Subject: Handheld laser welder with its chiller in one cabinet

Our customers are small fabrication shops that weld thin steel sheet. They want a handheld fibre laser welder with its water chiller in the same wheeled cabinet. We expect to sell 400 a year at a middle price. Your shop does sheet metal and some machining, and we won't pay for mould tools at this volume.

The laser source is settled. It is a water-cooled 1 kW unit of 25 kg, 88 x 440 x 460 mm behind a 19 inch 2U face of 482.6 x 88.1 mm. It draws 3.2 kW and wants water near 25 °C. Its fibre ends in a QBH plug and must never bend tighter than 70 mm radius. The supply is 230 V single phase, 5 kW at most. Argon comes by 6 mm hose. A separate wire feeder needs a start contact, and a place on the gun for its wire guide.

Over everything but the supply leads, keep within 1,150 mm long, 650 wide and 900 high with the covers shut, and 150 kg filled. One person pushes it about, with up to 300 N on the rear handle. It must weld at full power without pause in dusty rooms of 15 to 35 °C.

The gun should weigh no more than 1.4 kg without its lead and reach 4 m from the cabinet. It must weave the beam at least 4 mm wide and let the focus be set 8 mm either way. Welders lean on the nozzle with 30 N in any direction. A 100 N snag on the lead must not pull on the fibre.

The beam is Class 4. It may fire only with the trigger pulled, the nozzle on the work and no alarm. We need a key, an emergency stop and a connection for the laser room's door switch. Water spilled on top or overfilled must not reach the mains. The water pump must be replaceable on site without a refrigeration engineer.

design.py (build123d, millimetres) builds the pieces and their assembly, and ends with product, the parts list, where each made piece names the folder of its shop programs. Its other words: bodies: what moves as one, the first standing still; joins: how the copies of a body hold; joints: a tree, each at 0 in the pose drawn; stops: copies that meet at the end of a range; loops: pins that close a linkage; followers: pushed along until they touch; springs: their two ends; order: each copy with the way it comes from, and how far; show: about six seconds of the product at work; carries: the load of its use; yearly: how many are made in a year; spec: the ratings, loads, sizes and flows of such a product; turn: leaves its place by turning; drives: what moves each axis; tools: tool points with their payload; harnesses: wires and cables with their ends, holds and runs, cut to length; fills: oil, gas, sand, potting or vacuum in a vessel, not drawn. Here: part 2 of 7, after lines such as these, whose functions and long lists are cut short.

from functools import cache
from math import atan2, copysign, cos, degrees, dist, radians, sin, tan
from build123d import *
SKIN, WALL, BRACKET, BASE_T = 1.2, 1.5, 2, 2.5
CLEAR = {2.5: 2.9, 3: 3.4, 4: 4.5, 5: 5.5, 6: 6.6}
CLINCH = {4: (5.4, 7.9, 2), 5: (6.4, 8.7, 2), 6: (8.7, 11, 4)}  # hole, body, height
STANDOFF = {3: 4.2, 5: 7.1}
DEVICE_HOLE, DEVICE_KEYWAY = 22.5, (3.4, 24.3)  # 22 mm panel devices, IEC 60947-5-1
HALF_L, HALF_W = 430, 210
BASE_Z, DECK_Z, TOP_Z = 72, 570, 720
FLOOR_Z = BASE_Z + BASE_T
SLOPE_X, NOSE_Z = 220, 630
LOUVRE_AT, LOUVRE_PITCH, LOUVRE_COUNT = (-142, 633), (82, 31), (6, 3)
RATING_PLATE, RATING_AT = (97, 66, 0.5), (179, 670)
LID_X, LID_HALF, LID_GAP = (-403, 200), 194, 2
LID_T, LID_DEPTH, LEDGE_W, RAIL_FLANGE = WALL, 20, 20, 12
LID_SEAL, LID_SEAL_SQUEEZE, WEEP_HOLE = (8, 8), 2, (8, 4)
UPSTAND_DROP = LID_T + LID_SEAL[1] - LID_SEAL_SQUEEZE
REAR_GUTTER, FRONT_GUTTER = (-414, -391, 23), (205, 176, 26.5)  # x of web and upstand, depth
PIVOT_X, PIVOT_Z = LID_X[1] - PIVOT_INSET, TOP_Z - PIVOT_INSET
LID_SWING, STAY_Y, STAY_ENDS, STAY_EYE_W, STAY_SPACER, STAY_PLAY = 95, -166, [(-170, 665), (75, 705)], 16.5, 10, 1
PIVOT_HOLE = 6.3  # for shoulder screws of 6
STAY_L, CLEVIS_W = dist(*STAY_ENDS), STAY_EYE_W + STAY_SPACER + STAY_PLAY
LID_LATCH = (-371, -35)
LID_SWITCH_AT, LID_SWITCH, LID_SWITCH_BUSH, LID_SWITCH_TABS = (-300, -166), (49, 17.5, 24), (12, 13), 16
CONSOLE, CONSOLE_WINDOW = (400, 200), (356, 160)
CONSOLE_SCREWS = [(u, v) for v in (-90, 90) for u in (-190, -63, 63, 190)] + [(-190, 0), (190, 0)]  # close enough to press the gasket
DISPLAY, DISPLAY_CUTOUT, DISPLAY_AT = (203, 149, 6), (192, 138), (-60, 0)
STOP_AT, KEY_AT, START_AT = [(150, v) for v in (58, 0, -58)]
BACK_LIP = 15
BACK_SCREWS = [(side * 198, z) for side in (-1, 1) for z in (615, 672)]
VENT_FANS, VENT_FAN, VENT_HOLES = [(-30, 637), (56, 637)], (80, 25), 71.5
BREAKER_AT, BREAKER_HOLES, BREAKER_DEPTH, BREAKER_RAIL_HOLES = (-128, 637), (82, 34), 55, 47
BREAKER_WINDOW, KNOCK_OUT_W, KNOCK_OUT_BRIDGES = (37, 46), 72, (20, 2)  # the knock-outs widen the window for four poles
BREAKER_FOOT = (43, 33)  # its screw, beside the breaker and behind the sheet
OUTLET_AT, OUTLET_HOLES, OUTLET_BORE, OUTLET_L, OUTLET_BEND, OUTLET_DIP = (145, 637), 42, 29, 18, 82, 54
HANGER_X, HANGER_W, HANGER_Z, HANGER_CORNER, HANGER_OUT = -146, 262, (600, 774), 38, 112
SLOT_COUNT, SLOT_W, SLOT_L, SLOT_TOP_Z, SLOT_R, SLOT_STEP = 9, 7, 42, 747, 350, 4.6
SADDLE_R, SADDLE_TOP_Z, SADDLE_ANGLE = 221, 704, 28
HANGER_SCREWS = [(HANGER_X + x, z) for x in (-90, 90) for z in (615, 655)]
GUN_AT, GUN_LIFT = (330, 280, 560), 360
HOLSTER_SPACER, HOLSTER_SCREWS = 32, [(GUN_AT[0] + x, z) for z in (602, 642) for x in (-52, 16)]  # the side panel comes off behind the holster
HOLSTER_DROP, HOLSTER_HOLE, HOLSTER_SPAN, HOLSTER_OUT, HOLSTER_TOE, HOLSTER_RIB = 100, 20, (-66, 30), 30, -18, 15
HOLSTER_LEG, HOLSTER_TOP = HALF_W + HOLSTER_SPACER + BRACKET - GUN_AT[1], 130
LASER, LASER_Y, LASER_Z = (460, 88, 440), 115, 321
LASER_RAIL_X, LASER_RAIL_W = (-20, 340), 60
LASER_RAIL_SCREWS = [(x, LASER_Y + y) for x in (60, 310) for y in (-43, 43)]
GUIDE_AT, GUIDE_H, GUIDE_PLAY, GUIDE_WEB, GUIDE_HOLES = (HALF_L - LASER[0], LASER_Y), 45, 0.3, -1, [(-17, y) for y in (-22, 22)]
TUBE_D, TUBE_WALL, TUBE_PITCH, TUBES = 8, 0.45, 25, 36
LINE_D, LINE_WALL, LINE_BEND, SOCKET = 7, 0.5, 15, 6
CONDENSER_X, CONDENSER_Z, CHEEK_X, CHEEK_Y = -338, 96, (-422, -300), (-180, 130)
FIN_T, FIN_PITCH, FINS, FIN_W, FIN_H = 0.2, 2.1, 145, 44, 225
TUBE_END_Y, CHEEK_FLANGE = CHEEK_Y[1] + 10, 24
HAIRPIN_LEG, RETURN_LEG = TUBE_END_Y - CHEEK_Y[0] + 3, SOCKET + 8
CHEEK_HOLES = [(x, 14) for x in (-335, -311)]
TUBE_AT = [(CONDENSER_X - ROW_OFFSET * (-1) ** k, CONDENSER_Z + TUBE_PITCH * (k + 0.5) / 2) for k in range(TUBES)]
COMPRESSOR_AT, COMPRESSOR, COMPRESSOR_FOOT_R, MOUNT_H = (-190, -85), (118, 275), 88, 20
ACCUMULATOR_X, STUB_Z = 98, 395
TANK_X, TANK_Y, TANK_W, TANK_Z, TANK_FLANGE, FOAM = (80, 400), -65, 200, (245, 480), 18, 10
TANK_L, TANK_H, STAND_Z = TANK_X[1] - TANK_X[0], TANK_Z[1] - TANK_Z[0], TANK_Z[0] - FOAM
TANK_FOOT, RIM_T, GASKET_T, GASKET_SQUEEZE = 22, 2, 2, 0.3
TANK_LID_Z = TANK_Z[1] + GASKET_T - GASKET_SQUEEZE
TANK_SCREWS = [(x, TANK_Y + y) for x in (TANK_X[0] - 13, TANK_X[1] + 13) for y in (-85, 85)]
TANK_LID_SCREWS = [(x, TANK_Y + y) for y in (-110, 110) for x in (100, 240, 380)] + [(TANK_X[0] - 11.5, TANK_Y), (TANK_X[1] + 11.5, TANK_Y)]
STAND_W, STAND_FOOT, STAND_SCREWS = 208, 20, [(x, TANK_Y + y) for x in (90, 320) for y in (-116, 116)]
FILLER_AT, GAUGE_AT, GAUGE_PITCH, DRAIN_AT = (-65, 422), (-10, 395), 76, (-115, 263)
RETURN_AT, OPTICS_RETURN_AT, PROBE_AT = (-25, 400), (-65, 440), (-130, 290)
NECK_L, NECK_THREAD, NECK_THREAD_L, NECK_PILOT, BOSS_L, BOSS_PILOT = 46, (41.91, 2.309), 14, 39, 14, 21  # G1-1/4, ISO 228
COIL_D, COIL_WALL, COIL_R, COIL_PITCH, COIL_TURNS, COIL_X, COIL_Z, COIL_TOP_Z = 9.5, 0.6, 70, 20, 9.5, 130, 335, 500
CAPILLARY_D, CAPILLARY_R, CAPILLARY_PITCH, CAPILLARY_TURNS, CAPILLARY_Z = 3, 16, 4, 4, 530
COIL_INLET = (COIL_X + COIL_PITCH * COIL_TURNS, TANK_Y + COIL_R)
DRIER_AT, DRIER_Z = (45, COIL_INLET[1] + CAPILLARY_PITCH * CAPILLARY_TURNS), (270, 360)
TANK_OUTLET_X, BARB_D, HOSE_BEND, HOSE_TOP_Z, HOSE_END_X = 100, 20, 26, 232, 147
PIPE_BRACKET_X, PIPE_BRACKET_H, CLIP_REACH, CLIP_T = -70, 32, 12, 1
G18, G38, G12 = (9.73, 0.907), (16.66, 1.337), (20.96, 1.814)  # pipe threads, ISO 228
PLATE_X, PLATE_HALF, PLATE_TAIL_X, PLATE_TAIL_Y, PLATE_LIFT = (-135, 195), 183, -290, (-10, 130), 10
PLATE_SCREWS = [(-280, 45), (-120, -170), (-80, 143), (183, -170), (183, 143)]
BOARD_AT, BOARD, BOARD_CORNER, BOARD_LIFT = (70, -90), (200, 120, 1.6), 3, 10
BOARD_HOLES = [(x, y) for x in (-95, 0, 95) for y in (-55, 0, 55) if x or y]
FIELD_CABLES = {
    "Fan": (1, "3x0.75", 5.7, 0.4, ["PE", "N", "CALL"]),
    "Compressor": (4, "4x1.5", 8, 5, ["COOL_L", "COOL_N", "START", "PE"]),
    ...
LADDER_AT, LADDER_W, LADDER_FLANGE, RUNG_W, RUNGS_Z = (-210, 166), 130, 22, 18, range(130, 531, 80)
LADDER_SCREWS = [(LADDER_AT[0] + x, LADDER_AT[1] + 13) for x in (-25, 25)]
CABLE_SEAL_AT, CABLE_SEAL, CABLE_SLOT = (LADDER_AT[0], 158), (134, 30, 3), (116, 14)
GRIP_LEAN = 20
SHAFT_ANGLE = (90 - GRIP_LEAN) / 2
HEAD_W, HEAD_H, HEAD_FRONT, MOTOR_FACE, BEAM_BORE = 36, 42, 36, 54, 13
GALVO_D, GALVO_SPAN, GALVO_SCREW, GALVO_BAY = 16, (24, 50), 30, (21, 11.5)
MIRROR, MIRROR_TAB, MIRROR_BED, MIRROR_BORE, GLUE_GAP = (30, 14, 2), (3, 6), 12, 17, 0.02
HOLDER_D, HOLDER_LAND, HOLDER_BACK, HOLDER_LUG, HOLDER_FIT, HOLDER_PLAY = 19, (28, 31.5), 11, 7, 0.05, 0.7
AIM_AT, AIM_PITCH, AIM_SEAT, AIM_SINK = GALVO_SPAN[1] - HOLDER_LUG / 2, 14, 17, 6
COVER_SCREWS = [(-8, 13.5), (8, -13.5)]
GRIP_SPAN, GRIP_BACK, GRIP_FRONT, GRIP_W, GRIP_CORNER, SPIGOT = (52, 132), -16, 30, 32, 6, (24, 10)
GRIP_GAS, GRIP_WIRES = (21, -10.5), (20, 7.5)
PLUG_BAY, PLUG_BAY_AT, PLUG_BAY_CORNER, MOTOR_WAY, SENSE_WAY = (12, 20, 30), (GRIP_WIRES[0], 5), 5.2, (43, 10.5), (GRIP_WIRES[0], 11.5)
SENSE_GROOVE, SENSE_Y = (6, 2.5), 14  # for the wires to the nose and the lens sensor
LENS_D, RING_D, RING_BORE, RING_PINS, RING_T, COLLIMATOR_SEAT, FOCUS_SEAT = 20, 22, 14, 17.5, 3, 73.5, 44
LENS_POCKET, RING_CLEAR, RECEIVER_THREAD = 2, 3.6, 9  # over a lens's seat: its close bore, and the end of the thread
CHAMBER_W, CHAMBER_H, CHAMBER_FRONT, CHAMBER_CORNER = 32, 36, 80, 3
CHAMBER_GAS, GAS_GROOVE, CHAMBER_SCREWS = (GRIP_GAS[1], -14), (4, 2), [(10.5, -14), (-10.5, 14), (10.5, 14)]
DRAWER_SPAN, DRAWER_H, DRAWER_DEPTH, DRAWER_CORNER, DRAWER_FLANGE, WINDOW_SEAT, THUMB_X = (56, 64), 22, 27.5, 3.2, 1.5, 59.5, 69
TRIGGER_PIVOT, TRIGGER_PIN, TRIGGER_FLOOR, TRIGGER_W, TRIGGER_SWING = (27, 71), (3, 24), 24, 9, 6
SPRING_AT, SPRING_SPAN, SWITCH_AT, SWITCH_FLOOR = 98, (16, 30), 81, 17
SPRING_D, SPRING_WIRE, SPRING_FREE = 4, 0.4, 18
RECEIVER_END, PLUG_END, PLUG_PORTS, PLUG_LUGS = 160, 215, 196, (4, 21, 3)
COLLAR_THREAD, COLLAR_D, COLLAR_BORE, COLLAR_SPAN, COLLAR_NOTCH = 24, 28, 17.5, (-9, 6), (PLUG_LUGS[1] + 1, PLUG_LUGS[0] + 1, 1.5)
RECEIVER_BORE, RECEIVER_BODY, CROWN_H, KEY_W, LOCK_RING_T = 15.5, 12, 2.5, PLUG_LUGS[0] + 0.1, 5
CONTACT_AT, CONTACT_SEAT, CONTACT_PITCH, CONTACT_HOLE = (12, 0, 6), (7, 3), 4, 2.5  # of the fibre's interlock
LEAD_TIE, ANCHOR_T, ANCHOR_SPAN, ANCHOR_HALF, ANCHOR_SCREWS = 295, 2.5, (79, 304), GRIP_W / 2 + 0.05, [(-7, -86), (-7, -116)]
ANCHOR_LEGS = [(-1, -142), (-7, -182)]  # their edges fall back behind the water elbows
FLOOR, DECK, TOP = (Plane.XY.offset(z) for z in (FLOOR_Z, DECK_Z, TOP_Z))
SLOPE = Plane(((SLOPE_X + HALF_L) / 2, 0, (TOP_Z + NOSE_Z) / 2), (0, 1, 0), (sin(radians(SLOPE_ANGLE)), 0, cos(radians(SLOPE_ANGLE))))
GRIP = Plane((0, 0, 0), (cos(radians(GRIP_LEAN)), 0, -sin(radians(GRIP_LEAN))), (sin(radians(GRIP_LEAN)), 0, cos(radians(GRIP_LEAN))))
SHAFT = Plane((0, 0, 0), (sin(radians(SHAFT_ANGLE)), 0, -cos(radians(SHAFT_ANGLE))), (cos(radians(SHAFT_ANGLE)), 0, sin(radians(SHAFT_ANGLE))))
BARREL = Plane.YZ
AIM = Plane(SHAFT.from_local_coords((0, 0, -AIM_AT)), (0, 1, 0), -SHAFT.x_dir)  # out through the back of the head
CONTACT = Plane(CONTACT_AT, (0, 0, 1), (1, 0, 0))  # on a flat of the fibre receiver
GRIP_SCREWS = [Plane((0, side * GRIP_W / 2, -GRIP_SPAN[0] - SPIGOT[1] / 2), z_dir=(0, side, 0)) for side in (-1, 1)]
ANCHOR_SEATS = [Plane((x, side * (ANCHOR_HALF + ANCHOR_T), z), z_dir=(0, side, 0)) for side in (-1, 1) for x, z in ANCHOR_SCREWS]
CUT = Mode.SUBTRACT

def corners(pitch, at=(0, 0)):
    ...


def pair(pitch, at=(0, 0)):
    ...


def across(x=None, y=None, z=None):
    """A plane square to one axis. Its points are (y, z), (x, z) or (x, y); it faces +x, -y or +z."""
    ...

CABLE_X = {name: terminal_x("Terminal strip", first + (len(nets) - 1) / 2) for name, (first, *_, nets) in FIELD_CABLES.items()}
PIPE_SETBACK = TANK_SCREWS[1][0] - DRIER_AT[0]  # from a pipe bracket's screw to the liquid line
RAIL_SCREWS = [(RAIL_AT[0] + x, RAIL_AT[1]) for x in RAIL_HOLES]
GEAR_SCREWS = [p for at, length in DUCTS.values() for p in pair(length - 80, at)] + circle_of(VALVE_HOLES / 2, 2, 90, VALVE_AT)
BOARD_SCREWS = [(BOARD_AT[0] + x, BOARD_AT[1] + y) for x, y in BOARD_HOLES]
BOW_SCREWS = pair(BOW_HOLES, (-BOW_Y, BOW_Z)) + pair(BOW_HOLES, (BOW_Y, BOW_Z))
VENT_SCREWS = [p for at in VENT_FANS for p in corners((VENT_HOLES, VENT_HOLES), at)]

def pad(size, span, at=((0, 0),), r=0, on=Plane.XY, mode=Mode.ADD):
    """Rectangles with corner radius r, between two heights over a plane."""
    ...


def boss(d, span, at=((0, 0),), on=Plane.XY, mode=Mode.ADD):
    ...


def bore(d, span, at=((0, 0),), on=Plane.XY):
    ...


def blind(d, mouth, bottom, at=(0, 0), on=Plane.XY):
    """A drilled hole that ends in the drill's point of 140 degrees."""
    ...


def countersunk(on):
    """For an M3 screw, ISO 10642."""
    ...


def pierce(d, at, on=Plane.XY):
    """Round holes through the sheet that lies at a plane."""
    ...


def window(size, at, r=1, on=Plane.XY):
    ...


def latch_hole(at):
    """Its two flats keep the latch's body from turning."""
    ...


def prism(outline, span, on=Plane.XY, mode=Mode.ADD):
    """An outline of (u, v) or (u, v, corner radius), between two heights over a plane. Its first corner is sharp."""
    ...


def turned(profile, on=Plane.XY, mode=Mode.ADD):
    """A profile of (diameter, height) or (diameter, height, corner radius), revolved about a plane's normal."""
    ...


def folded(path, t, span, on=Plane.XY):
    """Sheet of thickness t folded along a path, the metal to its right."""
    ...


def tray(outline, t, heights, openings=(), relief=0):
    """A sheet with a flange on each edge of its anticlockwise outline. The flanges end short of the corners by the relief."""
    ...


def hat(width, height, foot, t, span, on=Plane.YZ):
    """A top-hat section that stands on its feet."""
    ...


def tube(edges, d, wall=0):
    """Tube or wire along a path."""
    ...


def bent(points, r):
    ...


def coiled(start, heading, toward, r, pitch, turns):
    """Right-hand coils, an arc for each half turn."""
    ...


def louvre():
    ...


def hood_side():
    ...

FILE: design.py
def make_hood_near_side():
    form = louvre()
    with BuildPart() as piece:
        hood_side()
        for level, mode in ((0, Mode.ADD), (-WALL, CUT)):
            with Locations((*LOUVRE_AT, level)), GridLocations(*LOUVRE_PITCH, *LOUVRE_COUNT):
                add(form, mode=mode)
    return piece.part


def make_hood_far_side():
    with BuildPart() as piece:
        hood_side()
        pierce(CLEAR[6], HANGER_SCREWS)
        pierce(CLINCH[6][0], HOLSTER_SCREWS)
        window(WEEP_HOLE, [((web + upstand) / 2, TOP_Z - deep + WEEP_HOLE[1] / 2) for web, upstand, deep in (REAR_GUTTER, FRONT_GUTTER)])  # the lid's gutters drain here
        mirror(about=Plane.YZ, mode=Mode.REPLACE)
    return piece.part


def make_hood_top():
    """Rear lip, top, slope and nose in one fold, welded between the sides."""
    slope = Plane(SLOPE.origin - TOP.origin, SLOPE.x_dir, SLOPE.z_dir)
    with BuildPart() as piece:
        folded([(-HALF_L, -BACK_LIP), (-HALF_L, 0), (SLOPE_X, 0), (HALF_L, NOSE_Z - TOP_Z), (HALF_L, DECK_Z - TOP_Z)], WALL, (WALL - HALF_W, HALF_W - WALL), Plane.XZ)
        window((LID_X[1] - LID_X[0] + 2 * LID_GAP, 2 * (LID_HALF + LID_GAP)), [(sum(LID_X) / 2, 0)], 2)
        window(CONSOLE_WINDOW, [(0, 0)], 5, slope)
        pierce(CLINCH[4][0], CONSOLE_SCREWS, slope)
        pierce(CLEAR[6], [(y, z - TOP_Z) for y, z in BOW_SCREWS], across(x=HALF_L))
    return piece.part


def gutter(wide, deep, span, upstand=UPSTAND_DROP, brim=RAIL_FLANGE):
    """Channel under the rim of the lid's opening; y = 0 is the inside of its web."""
    folded([(WALL - wide, -upstand), (WALL - wide, -deep), (0, -deep), (0, -WALL), (brim, -WALL)], WALL, span, Plane.YZ)


def lid_rail():
    """The lid rests on its floor. It butts against the two rails across; only its web runs on into them, and takes the pivot."""
    rear, front, r = REAR_GUTTER[1], FRONT_GUTTER[1], 2 * WALL
    gutter(LEDGE_W, LID_DEPTH, (rear, front), brim=HALF_W - WALL - LID_HALF - LID_GAP)
    folded([(0, r - LID_DEPTH), (0, -WALL), (HALF_W - WALL - LID_HALF - LID_GAP, -WALL)], WALL, (rear - 5, PIVOT_X + 12), Plane.YZ)
    pierce(CLINCH[5][0], [(PIVOT_X, PIVOT_Z - TOP_Z)], Plane.XZ)


def make_lid_far_rail():
    with BuildPart() as piece:
        lid_rail()
    return piece.part


def make_lid_near_rail():
    with BuildPart() as piece:
        lid_rail()
        mirror(about=Plane.XZ, mode=Mode.REPLACE)
    return piece.part


def cross_rail(web, upstand, deep):
    """From side to side of the hood. Its upstand is notched for the side rails, and outside them it rises to their brims."""
    wide, half, edge, r = abs(web - upstand), HALF_W - WALL, LID_HALF + LID_GAP, 2 * WALL
    inner = edge - LEDGE_W + WALL
    notch = [(edge + WALL + WALL, 0), (edge + WALL + WALL, -r), (edge + WALL, -r, WALL), (edge + WALL, r - LID_DEPTH), (edge, r - LID_DEPTH), (edge, -LID_DEPTH, WALL),
             (inner, -LID_DEPTH, WALL), (inner, -UPSTAND_DROP)]
    gutter(wide, deep, (-half, half), r)
    prism(notch + [(-p[0], *p[1:]) for p in notch[::-1]], (-WALL, 0), across(y=-wide), CUT)


def make_lid_keeper():
    """The gutter behind the lid; the latch's cam turns under its floor."""
    with BuildPart() as piece:
        cross_rail(*REAR_GUTTER)
    return piece.part


def make_lid_front_rail():
    """The lid's heel swings in this gutter."""
    with BuildPart() as piece:
        cross_rail(*FRONT_GUTTER)
    return piece.part


def make_stay_bracket():
    """Under the near rail: its trough holds the foot of the gas spring from both sides, and its tab takes the lid's switch."""
    (x, z), (switch_x, switch_y), edge = STAY_ENDS[0], LID_SWITCH_AT, -LID_HALF
    eye, cheek, root = z - TOP_Z + LID_DEPTH + WALL, STAY_Y + CLEVIS_W, STAY_Y - 4 * WALL
    with BuildPart() as piece:
        folded([(edge, 0), (STAY_Y, 0), (STAY_Y, eye - 10), (cheek, eye - 10), (cheek, eye + 8)], WALL, (x - 80, x + 80), Plane.YZ)
        prism([(x, edge), (x, root), (switch_x + 18, root, 3), (switch_x + 18, switch_y + 12, 3), (switch_x - 18, switch_y + 12, 3), (switch_x - 18, edge, 3)], (-WALL, 0))
        pierce(LID_SWITCH_BUSH[0] + 0.3, [LID_SWITCH_AT])
        pierce(CLINCH[5][0], [(x, eye)], across(y=STAY_Y))
        pierce(PIVOT_HOLE, [(x, eye)], across(y=cheek))
    return piece.part


def make_lid():
    with BuildPart() as piece:
        tray(corners((LID_X[1] - LID_X[0], 2 * LID_HALF), (sum(LID_X) / 2, 0)), LID_T, [LID_DEPTH] * 4)
        latch_hole(LID_LATCH)
        for side in (-1, 1):
            pierce(PIVOT_HOLE, [(PIVOT_X, PIVOT_Z - TOP_Z)], across(y=side * LID_HALF))
    return piece.part


SEAL_LINE = (FRONT_GUTTER[1] - REAR_GUTTER[1] + WALL, 2 * (LID_HALF + LID_GAP - LEDGE_W) + WALL)  # over the middle of the upstands


def make_lid_seal():
    """Four strips, butted at the corners."""
    (wide, thick), middle = LID_SEAL, [((FRONT_GUTTER[1] + REAR_GUTTER[1]) / 2, 0)]
    with BuildPart() as piece:
        pad([side + wide for side in SEAL_LINE], (-thick, 0), middle)
        pad([side - wide for side in SEAL_LINE], (-thick, 0), middle, mode=CUT)
    return piece.part


def make_stay_lug():
    """Tapered channel that stiffens the lid, and holds the cylinder of the gas spring from both sides."""
    (x, z), under, deep = STAY_ENDS[1], TOP_Z - LID_T, 26
    tail, heel = LID_SWITCH_AT[0] + 30, FRONT_GUTTER[1] - LID_SEAL[0] / 2
    with BuildPart() as piece:
        folded([(-WALL, -deep), (-WALL, 0), (CLEVIS_W + WALL, 0), (CLEVIS_W + WALL, -deep)], WALL, (tail, heel), Plane.YZ)
        prism([(tail, -deep), (x - 20, -deep), (-80, -17), (tail, -11)], (-2 * CLEVIS_W, CLEVIS_W), Plane.XZ, CUT)
        for leg, hole in ((0, CLINCH[5][0]), (CLEVIS_W, PIVOT_HOLE)):
            pierce(hole, [(x, z - under)], across(y=leg))
    return piece.part


def make_console():
    with BuildPart() as piece:
        pad(CONSOLE, (-WALL, 0), r=5)
        window(DISPLAY_CUTOUT, [DISPLAY_AT], 0.5)
        pierce(DEVICE_HOLE, [STOP_AT, KEY_AT, START_AT])
        window((DEVICE_KEYWAY[0], 6), [(u, v + DEVICE_KEYWAY[1] - DEVICE_HOLE / 2 - 3) for u, v in (STOP_AT, KEY_AT, START_AT)], 0.5)
        pierce(CLEAR[4], CONSOLE_SCREWS)
    return piece.part


def make_console_gasket():
    """Keeps spilled water out of the hood's window."""
    with BuildPart() as piece:
        pad(CONSOLE, (0, GASKET_T), r=5)
        window(CONSOLE_WINDOW, [(0, 0)], 5)
        pierce(CLEAR[4], CONSOLE_SCREWS)
    return piece.part


def make_hood_back():
    low, high = DECK_Z + 0.5, TOP_Z - BACK_LIP - 0.5
    with BuildPart() as piece:
        pad((2 * HALF_W - 2, high - low), (-WALL, 0), [(0, (low + high) / 2)], 2)
        pierce(VENT_FAN[0] - 4, VENT_FANS)
        pierce(OUTLET_BORE + 5, [OUTLET_AT])
        window((KNOCK_OUT_W, BREAKER_WINDOW[1]), [BREAKER_AT], 0.5)
        pad((KNOCK_OUT_W - 2 * WALL, BREAKER_WINDOW[1] - 2 * WALL), (-WALL, 0), [BREAKER_AT])
        pad((2 * WALL, KNOCK_OUT_BRIDGES[1]), (-WALL, 0), corners((KNOCK_OUT_W - WALL, KNOCK_OUT_BRIDGES[0]), BREAKER_AT))
        window(BREAKER_WINDOW, [BREAKER_AT], 0)
        pierce(CLEAR[4], BACK_SCREWS + VENT_SCREWS + corners(BREAKER_HOLES, BREAKER_AT) + corners((OUTLET_HOLES, OUTLET_HOLES), OUTLET_AT))
    return piece.part


def make_breaker_bracket():
    """Its leg stands on the deck, so that the breaker is wired, and its screws are reached, with the hood's back off."""
    half, deck, (x, z) = 32, BREAKER_AT[1] - DECK_Z - BRACKET, BREAKER_FOOT
    with BuildPart() as piece:
        hat(2 * half, BREAKER_DEPTH + BRACKET, 17, BRACKET, (-24, 24), Plane.XZ)
        folded([(x + 9, deck), (half, deck), (half, 0)], BRACKET, (z - 13, z + 13))
        pierce(4, corners(BREAKER_HOLES))
        pierce(4, pair(BREAKER_RAIL_HOLES), across(z=BREAKER_DEPTH))
        pierce(CLEAR[5], [BREAKER_FOOT], across(y=deck))
    return piece.part


def make_rating_plate():
    with BuildPart() as piece:
        pad(RATING_PLATE, (0, RATING_PLATE[2]), r=2)
    return piece.part


def make_hanger_back():
    low, high = HANGER_Z[0], SADDLE_TOP_Z + 8
    with BuildPart() as piece:
        pad((HANGER_W - 30, high - low), (0, BRACKET), [(0, (low + high) / 2)], 10)
        pierce(CLINCH[6][0], [(x - HANGER_X, z) for x, z in HANGER_SCREWS])
    return piece.part


def make_hanger_saddle():
    """Rolled strip that keeps the stored fibre on a wide radius."""
    reach = 2 * SADDLE_R
    with BuildPart() as piece:
        boss(2 * SADDLE_R, (BRACKET, HANGER_OUT))
        bore(2 * (SADDLE_R - BRACKET), (BRACKET, HANGER_OUT))
        prism([(0, 0), *pair(2 * reach * tan(radians(SADDLE_ANGLE)), (0, reach))], (0, HANGER_OUT), mode=Mode.INTERSECT)
    return piece.part


def make_hanger_plate():
    sweep_angle = SLOT_STEP * (SLOT_COUNT - 1)
    with BuildPart() as piece:
        with BuildSketch():
            with Locations((0, sum(HANGER_Z) / 2)):
                RectangleRounded(HANGER_W, HANGER_Z[1] - HANGER_Z[0], HANGER_CORNER)
            with Locations((0, SLOT_TOP_Z - SLOT_R)), PolarLocations(SLOT_R - SLOT_L / 2, SLOT_COUNT, 90 - sweep_angle / 2, sweep_angle, endpoint=True):
                SlotOverall(SLOT_L, SLOT_W, mode=CUT)
        extrude(amount=BRACKET)
    return piece.part


def make_holster():
    """The gun hangs nozzle down by its head on the upper shelf; the lower shelf steadies its tube. The origin is on the barrel's axis."""
    leg, drop = HOLSTER_LEG, HOLSTER_DROP
    screws = [(x - GUN_AT[0], z - GUN_AT[2] + HEAD_FRONT) for x, z in HOLSTER_SCREWS]
    with BuildPart() as piece:
        folded([(leg, HOLSTER_TOP), (leg, 0), (HOLSTER_OUT, 0), (HOLSTER_OUT, -drop), (HOLSTER_TOE, -drop)], BRACKET, HOLSTER_SPAN, Plane.YZ)
        window((CHAMBER_H + 1, CHAMBER_W + 1), [(0, 0)], CHAMBER_CORNER)
        window((44, 28), [(-33, -1)], 3)  # passes the wire fork
        window((DRAWER_H + 2, 20), [(0, -19)], 3)  # passes the drawer's screw
        window((10, 13), [(0, CHAMBER_W / 2)])  # passes the contact screw and its wire
        pierce(HOLSTER_HOLE, [(0, 0)], across(z=-drop))
        pierce(CLEAR[6], screws, across(y=leg))
    return piece.part


def make_holster_cheek():
    """Welded to each edge of the holster, it ties both shelves to the back, and runs up that as a rib."""
    back, rib, r = HOLSTER_LEG - BRACKET, HOLSTER_LEG + HOLSTER_RIB, 2 * BRACKET
    with BuildPart() as piece:
        prism([(back, HOLSTER_TOP), (back, -BRACKET, r), (HOLSTER_TOE, -HOLSTER_DROP), (HOLSTER_OUT, -HOLSTER_DROP, r), (HOLSTER_OUT, 0, r), (rib, 0, r), (rib, HOLSTER_TOP, 10)],
              (0, BRACKET))
    return piece.part


def make_gear_plate():
    (rear, front), (near, far), r = PLATE_X, PLATE_TAIL_Y, 5
    with BuildPart() as piece:
        prism([(rear, near), (rear, -PLATE_HALF, r), (front, -PLATE_HALF, r), (front, PLATE_HALF, r), (rear, PLATE_HALF, r), (rear, far),
               (PLATE_TAIL_X, far, r), (PLATE_TAIL_X, near, r)], (-BRACKET, 0))
        pierce(CLEAR[5], PLATE_SCREWS)
        pierce(4, RAIL_SCREWS + GEAR_SCREWS)
        pierce(STANDOFF[3], BOARD_SCREWS)
    return piece.part


def make_cable_ladder():
    """Upright between floor and deck; its rungs have two slots for the tie of each mains cable."""
    top = DECK_Z - WALL
    with BuildPart() as piece:
        tray(corners((LADDER_W, top - FLOOR_Z), (0, (top + FLOOR_Z) / 2)), WALL, [LADDER_FLANGE, 12] * 2)
        window((LADDER_W - 20, RUNGS_Z.step - RUNG_W), [(0, z + RUNGS_Z.step / 2) for z in RUNGS_Z[:-1]], 3)
        window((2.5, 7), [slot for z in RUNGS_Z[:-1] for x in CABLE_X.values() for slot in pair(9.5, (x - LADDER_AT[0], z))])
        for level, hole in ((FLOOR_Z, CLEAR[6]), (top, CLINCH[6][0])):
            pierce(hole, [(x - LADDER_AT[0], LADDER_AT[1] - y) for x, y in LADDER_SCREWS], across(y=level))
    return piece.part


def make_cable_seal():
    """Grips the mains cables in the deck's slot, and keeps them off its edges."""
    with BuildPart() as piece:
        pad(CABLE_SEAL, (0, CABLE_SEAL[2]), r=4)
        for name, (_, _, d, *_) in FIELD_CABLES.items():
            pierce(round(0.9 * d, 1), [(CABLE_X[name] - CABLE_SEAL_AT[0], 0)])
    return piece.part


def make_controller_board():
    with BuildPart() as piece:
        pad(BOARD, (0, BOARD[2]), r=BOARD_CORNER)
        pierce(3.2, BOARD_HOLES)
    return piece.part


# ======== Chiller
def make_laser_rail():
    with BuildPart() as piece:
        hat(LASER_RAIL_W, LASER_Z - LASER[2] / 2 - FLOOR_Z, 23, BRACKET, LASER_RAIL_X)
        pierce(CLEAR[6], [(x, y - LASER_Y) for x, y in LASER_RAIL_SCREWS])
    return piece.part


def make_laser_guide():
    """Flared fork that takes the back of the source as it slides home, on the floor and under the deck."""
    half, relief = LASER[1] / 2 + GUIDE_PLAY, 3 * BRACKET
    arm = [(40, half + 4), (25, half), (GUIDE_WEB, half)]
    with BuildPart() as piece:
        folded(arm + [(x, -y) for x, y in arm[::-1]], BRACKET, (relief, GUIDE_H))
        folded([(GUIDE_WEB, relief), (GUIDE_WEB, 0), (-26, 0)], BRACKET, (-35, 35), Plane.XZ)
        pierce(CLEAR[6], GUIDE_HOLES)
    return piece.part


def make_condenser_cheek():
    """Tube sheet, and side of the fan's plenum, from floor to deck."""
    height = DECK_Z - WALL - FLOOR_Z
    with BuildPart() as piece:
        folded([(CHEEK_FLANGE, 0), (0, 0), (0, height), (CHEEK_FLANGE, height)], WALL, (CHEEK_HOLES[0][0] - 11, CHEEK_X[1]), Plane.YZ)
        pad((CHEEK_X[1] - CHEEK_X[0], height - 8), (-WALL, 0), [(sum(CHEEK_X) / 2, height / 2)], on=Plane.XZ)
        pierce(TUBE_D, [(x, z - FLOOR_Z) for x, z in TUBE_AT], Plane.XZ)
        for level in (0, height):
            pierce(CLINCH[6][0], CHEEK_HOLES, across(z=level))
    return piece.part


FIN_HOLES = [(x - CONDENSER_X, z - CONDENSER_Z) for x, z in TUBE_AT[:TUBES // 2]]


def make_fin_block():
    """Plates stacked along z, spaced by the flanges on their short edges and by the collars that grip the tubes."""
    length = FIN_PITCH * (FINS - 1) + FIN_T
    gaps = [Wire.make_polygon(corners((FIN_H - 2 * FIN_T, FIN_PITCH - FIN_T), (FIN_H / 2, FIN_PITCH * (k + 0.5) + FIN_T / 2))) for k in range(FINS - 1)]
    with BuildPart() as piece:
        extrude(Plane.YZ.offset(-FIN_W / 2) * Face(Wire.make_polygon(corners((FIN_H, length), (FIN_H / 2, length / 2))), gaps), FIN_W, dir=(1, 0, 0))
        boss(TUBE_D + 2 * FIN_T, (0, length), FIN_HOLES)
        bore(TUBE_D, (0, length), FIN_HOLES)
    return piece.part


def u_tube(length, d, wall):
    r = TUBE_PITCH / 2
    tube([Edge.make_line((-r, 0, 0), (-r, 0, length)), Edge.make_three_point_arc((-r, 0, length), (0, 0, length + r), (r, 0, length)),
          Edge.make_line((r, 0, length), (r, 0, 0))], d, wall)


def make_hairpin():
    with BuildPart() as piece:
        u_tube(HAIRPIN_LEG, TUBE_D, TUBE_WALL)
    return piece.part


def make_return_bend():
    with BuildPart() as piece:
        u_tube(RETURN_LEG, LINE_D, LINE_WALL)
    return piece.part


# Refrigerant lines, corner by corner in the machine's frame; each piece has its origin at its first point.
(INLET_X, INLET_Z), (OUTLET_X, OUTLET_Z) = TUBE_AT[-1], TUBE_AT[0]
LINE_X, LINE_Y, DISCHARGE_Z, SUCTION_Z = -286, 178, 440, 540  # the lines pass clear between the cheek and the cable ladder
LOOP_Z, DISCHARGE_LOOP_Y, SUCTION_LOOP_X, SUCTION_LOOP_Y, SUCTION_CREST_Z = 290, -35, (-122, -54), -175, 480
DISCHARGE_LINE = [(INLET_X, TUBE_END_Y - SOCKET, INLET_Z), (INLET_X, LINE_Y, INLET_Z), (LINE_X, LINE_Y, INLET_Z), (LINE_X, LINE_Y, DISCHARGE_Z),
                  (LINE_X, DISCHARGE_LOOP_Y, DISCHARGE_Z), (LINE_X, DISCHARGE_LOOP_Y, LOOP_Z), (LINE_X, COMPRESSOR_AT[1], LOOP_Z),
                  (LINE_X, COMPRESSOR_AT[1], DISCHARGE_Z), (*COMPRESSOR_AT, DISCHARGE_Z), (*COMPRESSOR_AT, STUB_Z - SOCKET)]
LIQUID_LINE = [(OUTLET_X, TUBE_END_Y - SOCKET, OUTLET_Z), (OUTLET_X, LINE_Y, OUTLET_Z), (LINE_X, LINE_Y, OUTLET_Z), (LINE_X, DRIER_AT[1], OUTLET_Z),
               (*DRIER_AT, OUTLET_Z), (*DRIER_AT, DRIER_Z[0] + SOCKET)]

ACCUMULATOR_AT = (COMPRESSOR_AT[0] + ACCUMULATOR_X, COMPRESSOR_AT[1])
SUCTION_LINE = [(*ACCUMULATOR_AT, STUB_Z - SOCKET), (*ACCUMULATOR_AT, SUCTION_CREST_Z), *[(SUCTION_LOOP_X[0], SUCTION_LOOP_Y, z) for z in (SUCTION_CREST_Z, LOOP_Z)],
                *[(SUCTION_LOOP_X[1], SUCTION_LOOP_Y, z) for z in (LOOP_Z, SUCTION_Z)], (COIL_X, TANK_Y - COIL_R, SUCTION_Z), (COIL_X, TANK_Y - COIL_R, COIL_TOP_Z - SOCKET)]
# The bypass leads hot gas round condenser and capillary into the evaporator, so that the compressor runs on when the water is cold enough.
BYPASS_Z, BYPASS_VALVE_X, TEE_H, ADAPTER_H, ADAPTER_ARM = TANK_LID_Z + WALL + OUTLET_Z - FLOOR_Z, 240, 18, 20, 16
BYPASS_RUN_Z, BYPASS_LAGGING = 482, (-262, -32)  # it is lagged where hoses and fibre cross it
BYPASS_LINE = [(x, COIL_INLET[1], z) for x, z in ((LINE_X, DISCHARGE_Z + TEE_H - SOCKET), (LINE_X, BYPASS_RUN_Z), (-20, BYPASS_RUN_Z), (30, BYPASS_Z), (BYPASS_VALVE_X + SOCKET, BYPASS_Z))]
SUCTION_D, SUCTION_WALL, SUCTION_BEND, LAGGING_T = 11, 0.7, 24, 6
CAPILLARY_WALL, CAPILLARY_BEND, CAPILLARY_COIL_X = 0.7, 10, (DRIER_AT[0] + COIL_INLET[0]) / 2
CAPILLARY_IN = [(*DRIER_AT, DRIER_Z[1] - SOCKET), (*DRIER_AT, CAPILLARY_Z), (CAPILLARY_COIL_X, DRIER_AT[1], CAPILLARY_Z)]
CAPILLARY_OUT = [(CAPILLARY_COIL_X, COIL_INLET[1], CAPILLARY_Z), (*COIL_INLET, CAPILLARY_Z), (*COIL_INLET, COIL_TOP_Z + ADAPTER_H - SOCKET)]
CAPILLARY_CLIPS, CAPILLARY_SLEEVE_L = [(208, COIL_INLET[1]), (124, DRIER_AT[1])], 12
# Tappings for the high-pressure cut-out, the charging valve and the bypass: x along the line, z out of the hole
PRESSURE_TAP, CHARGING_TAP, TAP_D = Plane((LINE_X, 115, DISCHARGE_Z), (0, 1, 0), (0, 0, 1)), Plane((*ACCUMULATOR_AT, 420), (0, 0, 1), (0, -1, 0)), 3
BYPASS_TAP = Plane((LINE_X, COIL_INLET[1], DISCHARGE_Z), (0, 1, 0), (0, 0, 1))


def from_start(points):
    return [Vector(p) - Vector(points[0]) for p in points]


def tapping(tap, line):
    return Plane(tap.origin - Vector(line[0]), tap.x_dir, tap.z_dir)


def make_discharge_line():
    with BuildPart() as piece:
        tube(bent(from_start(DISCHARGE_LINE), LINE_BEND), LINE_D, LINE_WALL)
        for tap in (PRESSURE_TAP, BYPASS_TAP):
            bore(TAP_D, (0, LINE_D), on=tapping(tap, DISCHARGE_LINE))
    return piece.part


def make_bypass_line():
    with BuildPart() as piece:
        tube(bent(from_start(BYPASS_LINE), LINE_BEND), LINE_D, LINE_WALL)
    return piece.part


def make_liquid_line():
    with BuildPart() as piece:
        tube(bent(from_start(LIQUID_LINE), LINE_BEND), LINE_D, LINE_WALL)
    return piece.part


# On a pipe bracket: the clip's screw lies under the line's level run, and beside its riser.
CLIP_SCREW = (LINE_D / 2 - PIPE_SETBACK, DRIER_AT[1] - TANK_SCREWS[1][1] - CLIP_REACH, OUTLET_Z - FLOOR_Z - CLIP_REACH)


def make_pipe_bracket():
    """Angle for a clip of the liquid line, tapped M4. The origin is under its foot's screw."""
    face = CLIP_SCREW[0]
    with BuildPart() as piece:
        folded([(8, 0), (face, 0), (face, PIPE_BRACKET_H)], BRACKET, (-10, 20), Plane.XZ)
        pierce(CLEAR[6], [(0, 0)])
        pierce(4, [CLIP_SCREW[1:]], across(x=face))
    return piece.part


# On a capillary bracket: one clip reaches up to the bypass, and one down to the capillary.
BYPASS_SCREW_H, CAPILLARY_SCREW_H = (z - TANK_LID_Z - WALL for z in (BYPASS_Z - CLIP_REACH, CAPILLARY_Z + CLIP_REACH))


def make_capillary_bracket():
    """Angle on the tank's lid, tapped M4. The origin is under the line."""
    face = -LINE_D / 2
    with BuildPart() as piece:
        folded([(face, CAPILLARY_SCREW_H + 7), (face, 0), (face - 20, 0)], BRACKET, (-10, 10), Plane.YZ)
        pierce(4, [(0, BYPASS_SCREW_H), (0, CAPILLARY_SCREW_H)], across(y=face))
    return piece.part


def make_suction_line():
    with BuildPart() as piece:
        tube(bent(from_start(SUCTION_LINE), SUCTION_BEND), SUCTION_D, SUCTION_WALL)
        bore(TAP_D, (0, SUCTION_D), on=tapping(CHARGING_TAP, SUCTION_LINE))
    return piece.part


def make_capillary():
    points = from_start(CAPILLARY_IN + CAPILLARY_OUT)
    with BuildPart() as piece:
        tube(bent(points[:3], CAPILLARY_BEND) + coiled(points[2], (1, 0, 0), (0, 0, 1), CAPILLARY_R, CAPILLARY_PITCH, CAPILLARY_TURNS) + bent(points[3:], CAPILLARY_BEND),
             CAPILLARY_D, CAPILLARY_WALL)
    return piece.part


def make_evaporator():
    """Coil in the tank; the origin is at the top of its suction tail."""
    tail = COIL_TOP_Z - COIL_Z
    with BuildPart() as piece:
        with BuildSketch(across(z=-tail)) as section:
            Circle(COIL_D / 2)
            Circle(COIL_D / 2 - COIL_WALL, mode=CUT)
        sweep(section.sketch, Plane((0, COIL_R, -tail), (0, -1, 0), (1, 0, 0)) * Edge.make_helix(COIL_PITCH, COIL_PITCH * COIL_TURNS, COIL_R), is_frenet=True)
        extrude(piece.faces().filter_by(GeomType.PLANE), tail, dir=(0, 0, 1))
    return piece.part


def about_tank(points):
    return [(x - TANK_X[0], y - TANK_Y) for x, y in points]


def make_tank_stand():
    height = STAND_Z - FLOOR_Z
    with BuildPart() as piece:
        hat(STAND_W, height, STAND_FOOT, BRACKET, (-TANK_FOOT, TANK_L + TANK_FOOT))
        pad((TANK_L - 40, height - 60), (-TANK_W, TANK_W), [(TANK_L / 2, height / 2)], 15, Plane.XZ, CUT)  # air to the pump's motor
        pierce(CLEAR[6], about_tank(STAND_SCREWS))
        pierce(CLINCH[6][0], about_tank(TANK_SCREWS), across(z=height))
        pierce(44, about_tank([(TANK_OUTLET_X, TANK_Y)]), across(z=height))
    return piece.part


def make_tank_shell():
    """Floor and near side."""
    half = TANK_W / 2
    with BuildPart() as piece:
        folded([(half, 0), (-half, 0), (-half, TANK_H - RIM_T)], WALL, (0, TANK_L), Plane.YZ)
        pierce(BOSS_PILOT + 0.2, about_tank([(TANK_OUTLET_X, TANK_Y)]))
    return piece.part


def make_tank_side():
    with BuildPart() as piece:
        pad((TANK_L, WALL), (WALL, TANK_H - RIM_T), [(TANK_L / 2, (TANK_W - WALL) / 2)])
    return piece.part


def tank_end():
    """End plate with its foot turned outward."""
    foot = STAND_Z + WALL
    folded([(foot, TANK_FOOT - WALL), (foot, 0), (TANK_Z[1] - RIM_T, 0)], WALL, (-TANK_W / 2, TANK_W / 2), Plane.YZ)
    pierce(CLEAR[6], [(y - TANK_Y, x - TANK_X[1] - WALL) for x, y in TANK_SCREWS[2:]], across(y=STAND_Z))


def make_tank_front():
    with BuildPart() as piece:
        tank_end()
        pierce(NECK_PILOT + 0.2, [(FILLER_AT[0] - TANK_Y, FILLER_AT[1])])
        pierce(BOSS_PILOT + 0.2, [(DRAIN_AT[0] - TANK_Y, DRAIN_AT[1])])
        pierce(10.2, [(GAUGE_AT[0] - TANK_Y, GAUGE_AT[1] + side * GAUGE_PITCH / 2) for side in (-1, 1)])
    return piece.part


def make_tank_rear():
    with BuildPart() as piece:
        tank_end()
        pierce(BOSS_PILOT + 0.2, [(TANK_Y - y, z) for y, z in (RETURN_AT, OPTICS_RETURN_AT, PROBE_AT)])
    return piece.part


def tank_top(t, hole=CLEAR[4]):
    pad((TANK_L + 2 * (WALL + TANK_FLANGE), TANK_W + 2 * TANK_FLANGE), (0, t), [(TANK_L / 2, 0)], TANK_FLANGE)
    pierce(hole, about_tank(TANK_LID_SCREWS))


def tank_mouth():
    window((TANK_L, TANK_W - 2 * WALL), [(TANK_L / 2, 0)], 3)


def make_tank_rim():
    """One flat frame, welded all round on the four walls: an unbroken seat for the gasket."""
    with BuildPart() as piece:
        tank_top(RIM_T, CLINCH[4][0])
        tank_mouth()
    return piece.part


def make_tank_lid():
    with BuildPart() as piece:
        tank_top(WALL)
        pierce(COIL_D + 0.1, about_tank([(COIL_X, TANK_Y - COIL_R), COIL_INLET]))
    return piece.part


def make_tank_gasket():
    with BuildPart() as piece:
        tank_top(GASKET_T)
        tank_mouth()
    return piece.part


def make_tank_boss():
    """Weld-in G3/8 port, ISO 228."""
    with BuildPart() as piece:
        turned([(G38[0], -WALL), (BOSS_PILOT, -WALL), (BOSS_PILOT, 0), (25, 0), (25, BOSS_L - 0.5), (24, BOSS_L), (G38[0], BOSS_L)])
    return piece.part


def make_tank_outlet():
    with BuildPart() as piece:
        turned([(16, -WALL), (BOSS_PILOT, -WALL), (BOSS_PILOT, 0), (25, 0), (25, 4), (BARB_D, 4), (BARB_D, 29), (BARB_D - 2, 32), (16, 32)])
    return piece.part


def make_filler_neck():
    """Threaded for the elbow's union nut."""
    d, waist, run_out = NECK_THREAD[0], NECK_PILOT, NECK_L - NECK_THREAD_L
    with BuildPart() as piece:
        turned([(35, -WALL), (waist, -WALL), (waist, 0), (d, 0), (d, 10), (waist, 10), (waist, run_out), (d, run_out), (d, NECK_L - 1.5), (d - 3, NECK_L), (35, NECK_L)])
    return piece.part


def make_tank_side_foam():
    with BuildPart() as piece:
        pad((TANK_L, TANK_H - 24), (0, FOAM), r=1)
    return piece.part


def make_tank_floor_foam():
    with BuildPart() as piece:
        pad((TANK_L - 4, TANK_W), (0, FOAM), [(TANK_L / 2, 0)], 1)
        bore(26, (0, FOAM), about_tank([(TANK_OUTLET_X, TANK_Y)]))
    return piece.part


def make_plenum_seal():
    """Three layers close the gap over the fins, and three the gap under them; each is squeezed by a quarter."""
    with BuildPart() as piece:
        pad((CHEEK_Y[1] - CHEEK_Y[0] - CHEEK_FLANGE - 4, FIN_W - 4), (0, FOAM), r=3)
    return piece.part


# ======== Gun
def in_side_view(plane, ahead, down):
    point = plane.from_local_coords((ahead, 0, -down))
    return point.X, point.Z


def head_outline():
    """Seen from the side, from the grip's seat round by the barrel and the back to the motor's face."""
    top, seat, between = HEAD_H / 2, GRIP_SPAN[0], radians(90 - GRIP_LEAN - SHAFT_ANGLE)
    heel = in_side_view(SHAFT, (seat - MOTOR_FACE * cos(between)) / sin(between), MOTOR_FACE)
    tail, toe = in_side_view(SHAFT, -13.5, MOTOR_FACE), in_side_view(GRIP, GRIP_FRONT, seat)
    throat = toe[0] + (-top - toe[1]) * tan(radians(GRIP_LEAN))
    return [toe, (throat, -top, 7), (HEAD_FRONT, -top), (HEAD_FRONT, top), (tail[0], top, 6), tail, heel]


def square_backed(d, back, corner):
    """A circle that is squared off toward -x."""
    r = d / 2
    return [(-back, 0), (-back, -r, corner), (r, -r, r), (r, r, r), (-back, r, corner)]


def make_gun_head():
    """Mirror chamber. The beam comes up the grip, turns at the mirror and leaves along x."""
    half, seat = HEAD_W / 2, GRIP_SPAN[0]
    spigot_end = -seat - SPIGOT[1]
    with BuildPart() as piece:
        prism(head_outline(), (-half, half), Plane.XZ)
        chamfer([edge for face in piece.faces().filter_by(Axis.Y) for edge in face.edges()], 1)
        for side in (-1, 1):
            pad((56, 22), (side * (half - 1), side * half), [(-2, 3)], 4, Plane.XZ, CUT)
        pad((18, 22), (GRIP_FRONT - 1, GRIP_FRONT), [(34, 0)], 4, Plane((0, 0, 0), -GRIP.z_dir, GRIP.x_dir), CUT)
        boss(SPIGOT[0] - 0.04, (spigot_end, -seat), on=GRIP)
        # Beam, mirror and galvanometer
        bore(BEAM_BORE, (spigot_end, 0), on=GRIP)
        bore(BEAM_BORE, (0, HEAD_FRONT), on=BARREL)
        blind(MIRROR_BORE, -MOTOR_FACE, MIRROR[0] / 2 + 2, on=SHAFT)
        bore(HOLDER_D, (-MOTOR_FACE, 0.5 - HOLDER_LAND[0]), on=SHAFT)
        bore(HOLDER_D + 1, (-MOTOR_FACE, -HOLDER_LAND[1]), on=SHAFT)
        prism(square_backed(GALVO_BAY[0], HOLDER_BACK + HOLDER_PLAY, 2.3), (-MOTOR_FACE, GALVO_BAY[1] - MOTOR_FACE), SHAFT, CUT)
        bore(AIM_SINK, (AIM_SEAT, 2 * AIM_SEAT), [(0, 0), *pair(AIM_PITCH)], AIM)
        bore(CLEAR[2.5], (HOLDER_BACK, AIM_SEAT), pair(AIM_PITCH), AIM)
        # The wires of galvanometer, nose and lens sensor pass beside the beam to a bay, where they plug onto those of the grip.
        pad(PLUG_BAY, (-seat, PLUG_BAY[2] - seat), [PLUG_BAY_AT], PLUG_BAY_CORNER, GRIP, CUT)
        blind(5, -40, GRIP_WIRES[0], MOTOR_WAY, Plane((0, 0, 0), -GRIP.z_dir, GRIP.x_dir))
        blind(6, -seat, 9, SENSE_WAY, GRIP)
        blind(3.5, HEAD_FRONT, 20, (SENSE_Y, 0), BARREL)
        # Gas, with an O-ring at each joint
        blind(4.2, -seat, -5, GRIP_GAS, GRIP)
        bore(6.2, (-seat, 0.8 - seat), [GRIP_GAS], GRIP)
        bore(3.2, (17, HEAD_FRONT), [CHAMBER_GAS], BARREL)
        bore(6.2, (HEAD_FRONT - 0.8, HEAD_FRONT), [CHAMBER_GAS], BARREL)
        # Tapped M3
        bore(3, (HEAD_FRONT - 8, HEAD_FRONT), CHAMBER_SCREWS, BARREL)
        bore(3, (-MOTOR_FACE, 8 - MOTOR_FACE), COVER_SCREWS, SHAFT)
        bore(3, (-half, 0), [in_side_view(SHAFT, 0, GALVO_SCREW)], Plane.XZ)
        bore(3, (HOLDER_BACK, AIM_SEAT), on=AIM)
        bore(3, (-half, half), [in_side_view(GRIP, 0, seat + SPIGOT[1] / 2)], Plane.XZ)
    return piece.part


def make_galvanometer_holder():
    """The motor is bonded into it on a jig, with the mirror parallel to its back, which is tapped M2.5."""
    d, end = HOLDER_D - HOLDER_FIT, -GALVO_SPAN[1]
    with BuildPart() as piece:
        prism(square_backed(d, HOLDER_BACK, 1), (end, end + HOLDER_LUG))
        boss(d, (end + HOLDER_LUG, -HOLDER_LAND[0]))
        bore(GALVO_D, (end, -HOLDER_LAND[0]))
        bore(2.5, (-HOLDER_BACK, 4.7 - HOLDER_BACK), pair(AIM_PITCH, (0, -AIM_AT)), Plane.YZ)
    return piece.part


def make_mirror_cover():
    with BuildPart() as piece:
        pad((25, HEAD_W - 2), (-2, 0), r=3)
        pierce(CLEAR[3], COVER_SCREWS)
    return piece.part


def make_gun_grip():
    top, end, half = -GRIP_SPAN[0], -GRIP_SPAN[1], GRIP_W / 2
    with BuildPart() as piece:
        pad((GRIP_FRONT - GRIP_BACK, GRIP_W), (end, top), [((GRIP_FRONT + GRIP_BACK) / 2, 0)], GRIP_CORNER)
        for side in (-1, 1):
            pad((3, 54), (side * (half - 0.8), side * half), [(x, -97) for x in (1, 7, 13)], 1.4, Plane.XZ, CUT)  # flutes
            bore(3, (side * (half - 6.5), side * half), ANCHOR_SCREWS, Plane.XZ)  # tapped M3
        # Spigot seat, lens ring M22 x 1, collimator seat, beam, receiver M22 x 1
        bore(SPIGOT[0], (top - SPIGOT[1] - 0.3, top))
        bore(RING_D, (RING_CLEAR - COLLIMATOR_SEAT, top))
        bore(RING_D - 1, (LENS_POCKET - COLLIMATOR_SEAT, top))
        bore(LENS_D + 0.1, (-COLLIMATOR_SEAT, top))
        bore(16, (end, top))
        bore(RING_D, (end, end + RECEIVER_THREAD))
        bore(RING_D - 1, (end, end + RECEIVER_THREAD + 2))
        for side in GRIP_SCREWS:
            countersunk(side)
        # Gas with its M5 port; wires with their M10 x 0.75 socket
        bore(4.2, (end, top), [GRIP_GAS])
        bore(5, (end, end + 6), [GRIP_GAS])
        bore(8, (end, top), [GRIP_WIRES])
        bore(10, (end, end + 8), [GRIP_WIRES])
        # Trigger, switch, spring and pivot
        pad((TRIGGER_W, 45), (TRIGGER_FLOOR, GRIP_FRONT), [(0, -84)], 2.8, BARREL, CUT)
        pad((TRIGGER_W, 17), (SWITCH_FLOOR, GRIP_FRONT), [(0, -SWITCH_AT - 2)], 2.8, BARREL, CUT)
        bore(4.5, (SPRING_SPAN[0], GRIP_FRONT), [(0, -SPRING_AT)], BARREL)
        bore(TRIGGER_PIN[0], (-half, half), [(TRIGGER_PIVOT[0], -TRIGGER_PIVOT[1])], Plane.XZ)
    return piece.part


def make_trigger():
    """The origin is on the pivot. Its heel stops it at rest, its toe when it is pulled."""
    floor, half, length = TRIGGER_FLOOR - TRIGGER_PIVOT[0], TRIGGER_W / 2 - 0.15, 32
    with BuildPart() as piece:
        prism([(floor, 6), (floor, 0), (floor + length * tan(radians(TRIGGER_SWING)), -length), (10, -length, 3), (6, -10, 20), (3, 6, 1)], (-half, half), Plane.XZ)
        bore(TRIGGER_PIN[0] + 0.1, (-half, half), on=Plane.XZ)
        bore(5, (floor, SPRING_SPAN[1] - TRIGGER_PIVOT[0]), [(0, TRIGGER_PIVOT[1] - SPRING_AT)], BARREL)
    return piece.part


def make_trigger_spring():
    with BuildPart() as piece:
        boss(SPRING_D, (0, SPRING_SPAN[1] - SPRING_SPAN[0]))
        bore(SPRING_D - 2 * SPRING_WIRE, (0, SPRING_SPAN[1] - SPRING_SPAN[0]))
    return piece.part


def make_lens_ring():
    """M22 x 1, with two holes for a pin spanner."""
    with BuildPart() as piece:
        boss(RING_D, (0, RING_T))
        bore(RING_BORE, (0, RING_T))
        pierce(1.5, pair(RING_PINS))
    return piece.part


def make_fibre_receiver():
    """QBH socket: M22 x 1 into the grip, M24 x 1 for the collar and its lock ring. The slot in its crown keys the plug's lugs."""
    end, neck, mouth = RECEIVER_END - GRIP_SPAN[1], COLLAR_THREAD - 1.6, 17.2
    with BuildPart() as piece:
        turned([(RECEIVER_BORE, -8), (RING_D - 1, -8), (RING_D, -7.5), (RING_D, -2), (20.4, -2), (20.4, 0), (26, 0), (26, RECEIVER_BODY), (neck, RECEIVER_BODY),
                (neck, RECEIVER_BODY + 2), (COLLAR_THREAD, RECEIVER_BODY + 2), (COLLAR_THREAD, end - 0.8), (neck, end), (neck, end + CROWN_H), (mouth, end + CROWN_H),
                (mouth, end), (RECEIVER_BORE, end - 1)])
        pad((4, 20), (CONTACT_AT[2] - 4.5, CONTACT_AT[2] + 4.5), pair(2 * CONTACT_AT[0] + 4), mode=CUT)  # spanner flats
        pad((KEY_W, COLLAR_THREAD), (end, end + CROWN_H), mode=CUT)
        bore(CONTACT_SEAT[0], (-CONTACT_SEAT[1], 0), on=CONTACT)
        bore(CONTACT_HOLE, (-6, 0), pair(CONTACT_PITCH), CONTACT)
    return piece.part


def make_fibre_collar():
    """Knurled nut that draws the plug's lugs into the receiver's slot. Its notches pass over the lugs, and stand across them when it is tight."""
    (mouth, top), lugs, relief = COLLAR_SPAN, PLUG_LUGS[2], COLLAR_THREAD + 0.4
    with BuildPart() as piece:
        turned([(COLLAR_THREAD, mouth), (COLLAR_D - 1, mouth), (COLLAR_D, mouth + 0.5), (COLLAR_D, top - 1), (COLLAR_D - 2, top), (COLLAR_BORE, top), (COLLAR_BORE, lugs),
                (relief, lugs), (relief, 0.5), (COLLAR_THREAD, 0.5)])
        pad(COLLAR_NOTCH, (lugs, top), r=COLLAR_NOTCH[2], mode=CUT)
    return piece.part


def make_collar_lock_ring():
    """Knurled, M24 x 1; it is jammed against the collar."""
    with BuildPart() as piece:
        boss(COLLAR_D, (0, LOCK_RING_T))
        chamfer(piece.edges().filter_by(GeomType.CIRCLE), 0.5)
        bore(COLLAR_THREAD, (0, LOCK_RING_T))
    return piece.part


def make_anchor_channel():
    """Channel round the back of the grip. The conduit is tied into its end, so that a pull on the lead goes into the grip, past the fibre and the hoses."""
    (top, end), (deep, shallow), half = ANCHOR_SPAN, ANCHOR_LEGS, ANCHOR_HALF
    back = GRIP_BACK - ANCHOR_T
    with BuildPart() as piece:
        folded([(deep[0], half), (GRIP_BACK, half), (GRIP_BACK, -half), (deep[0], -half)], ANCHOR_T, (-end, -top))
        prism([(back, -top), (deep[0], -top, 5), (*deep, 20), (*shallow, 20), (shallow[0], -end, 5), (back, -end)], (-GRIP_W, GRIP_W), Plane.XZ, Mode.INTERSECT)
        window((3, 9), pair(13, (0, -LEAD_TIE)), 1, across(x=GRIP_BACK))
    return piece.part


def make_lead_anchor():
    channel = make_anchor_channel()
    with BuildPart() as piece:
        add(channel)
        for seat in ANCHOR_SEATS:
            countersunk(seat)
    return piece.part
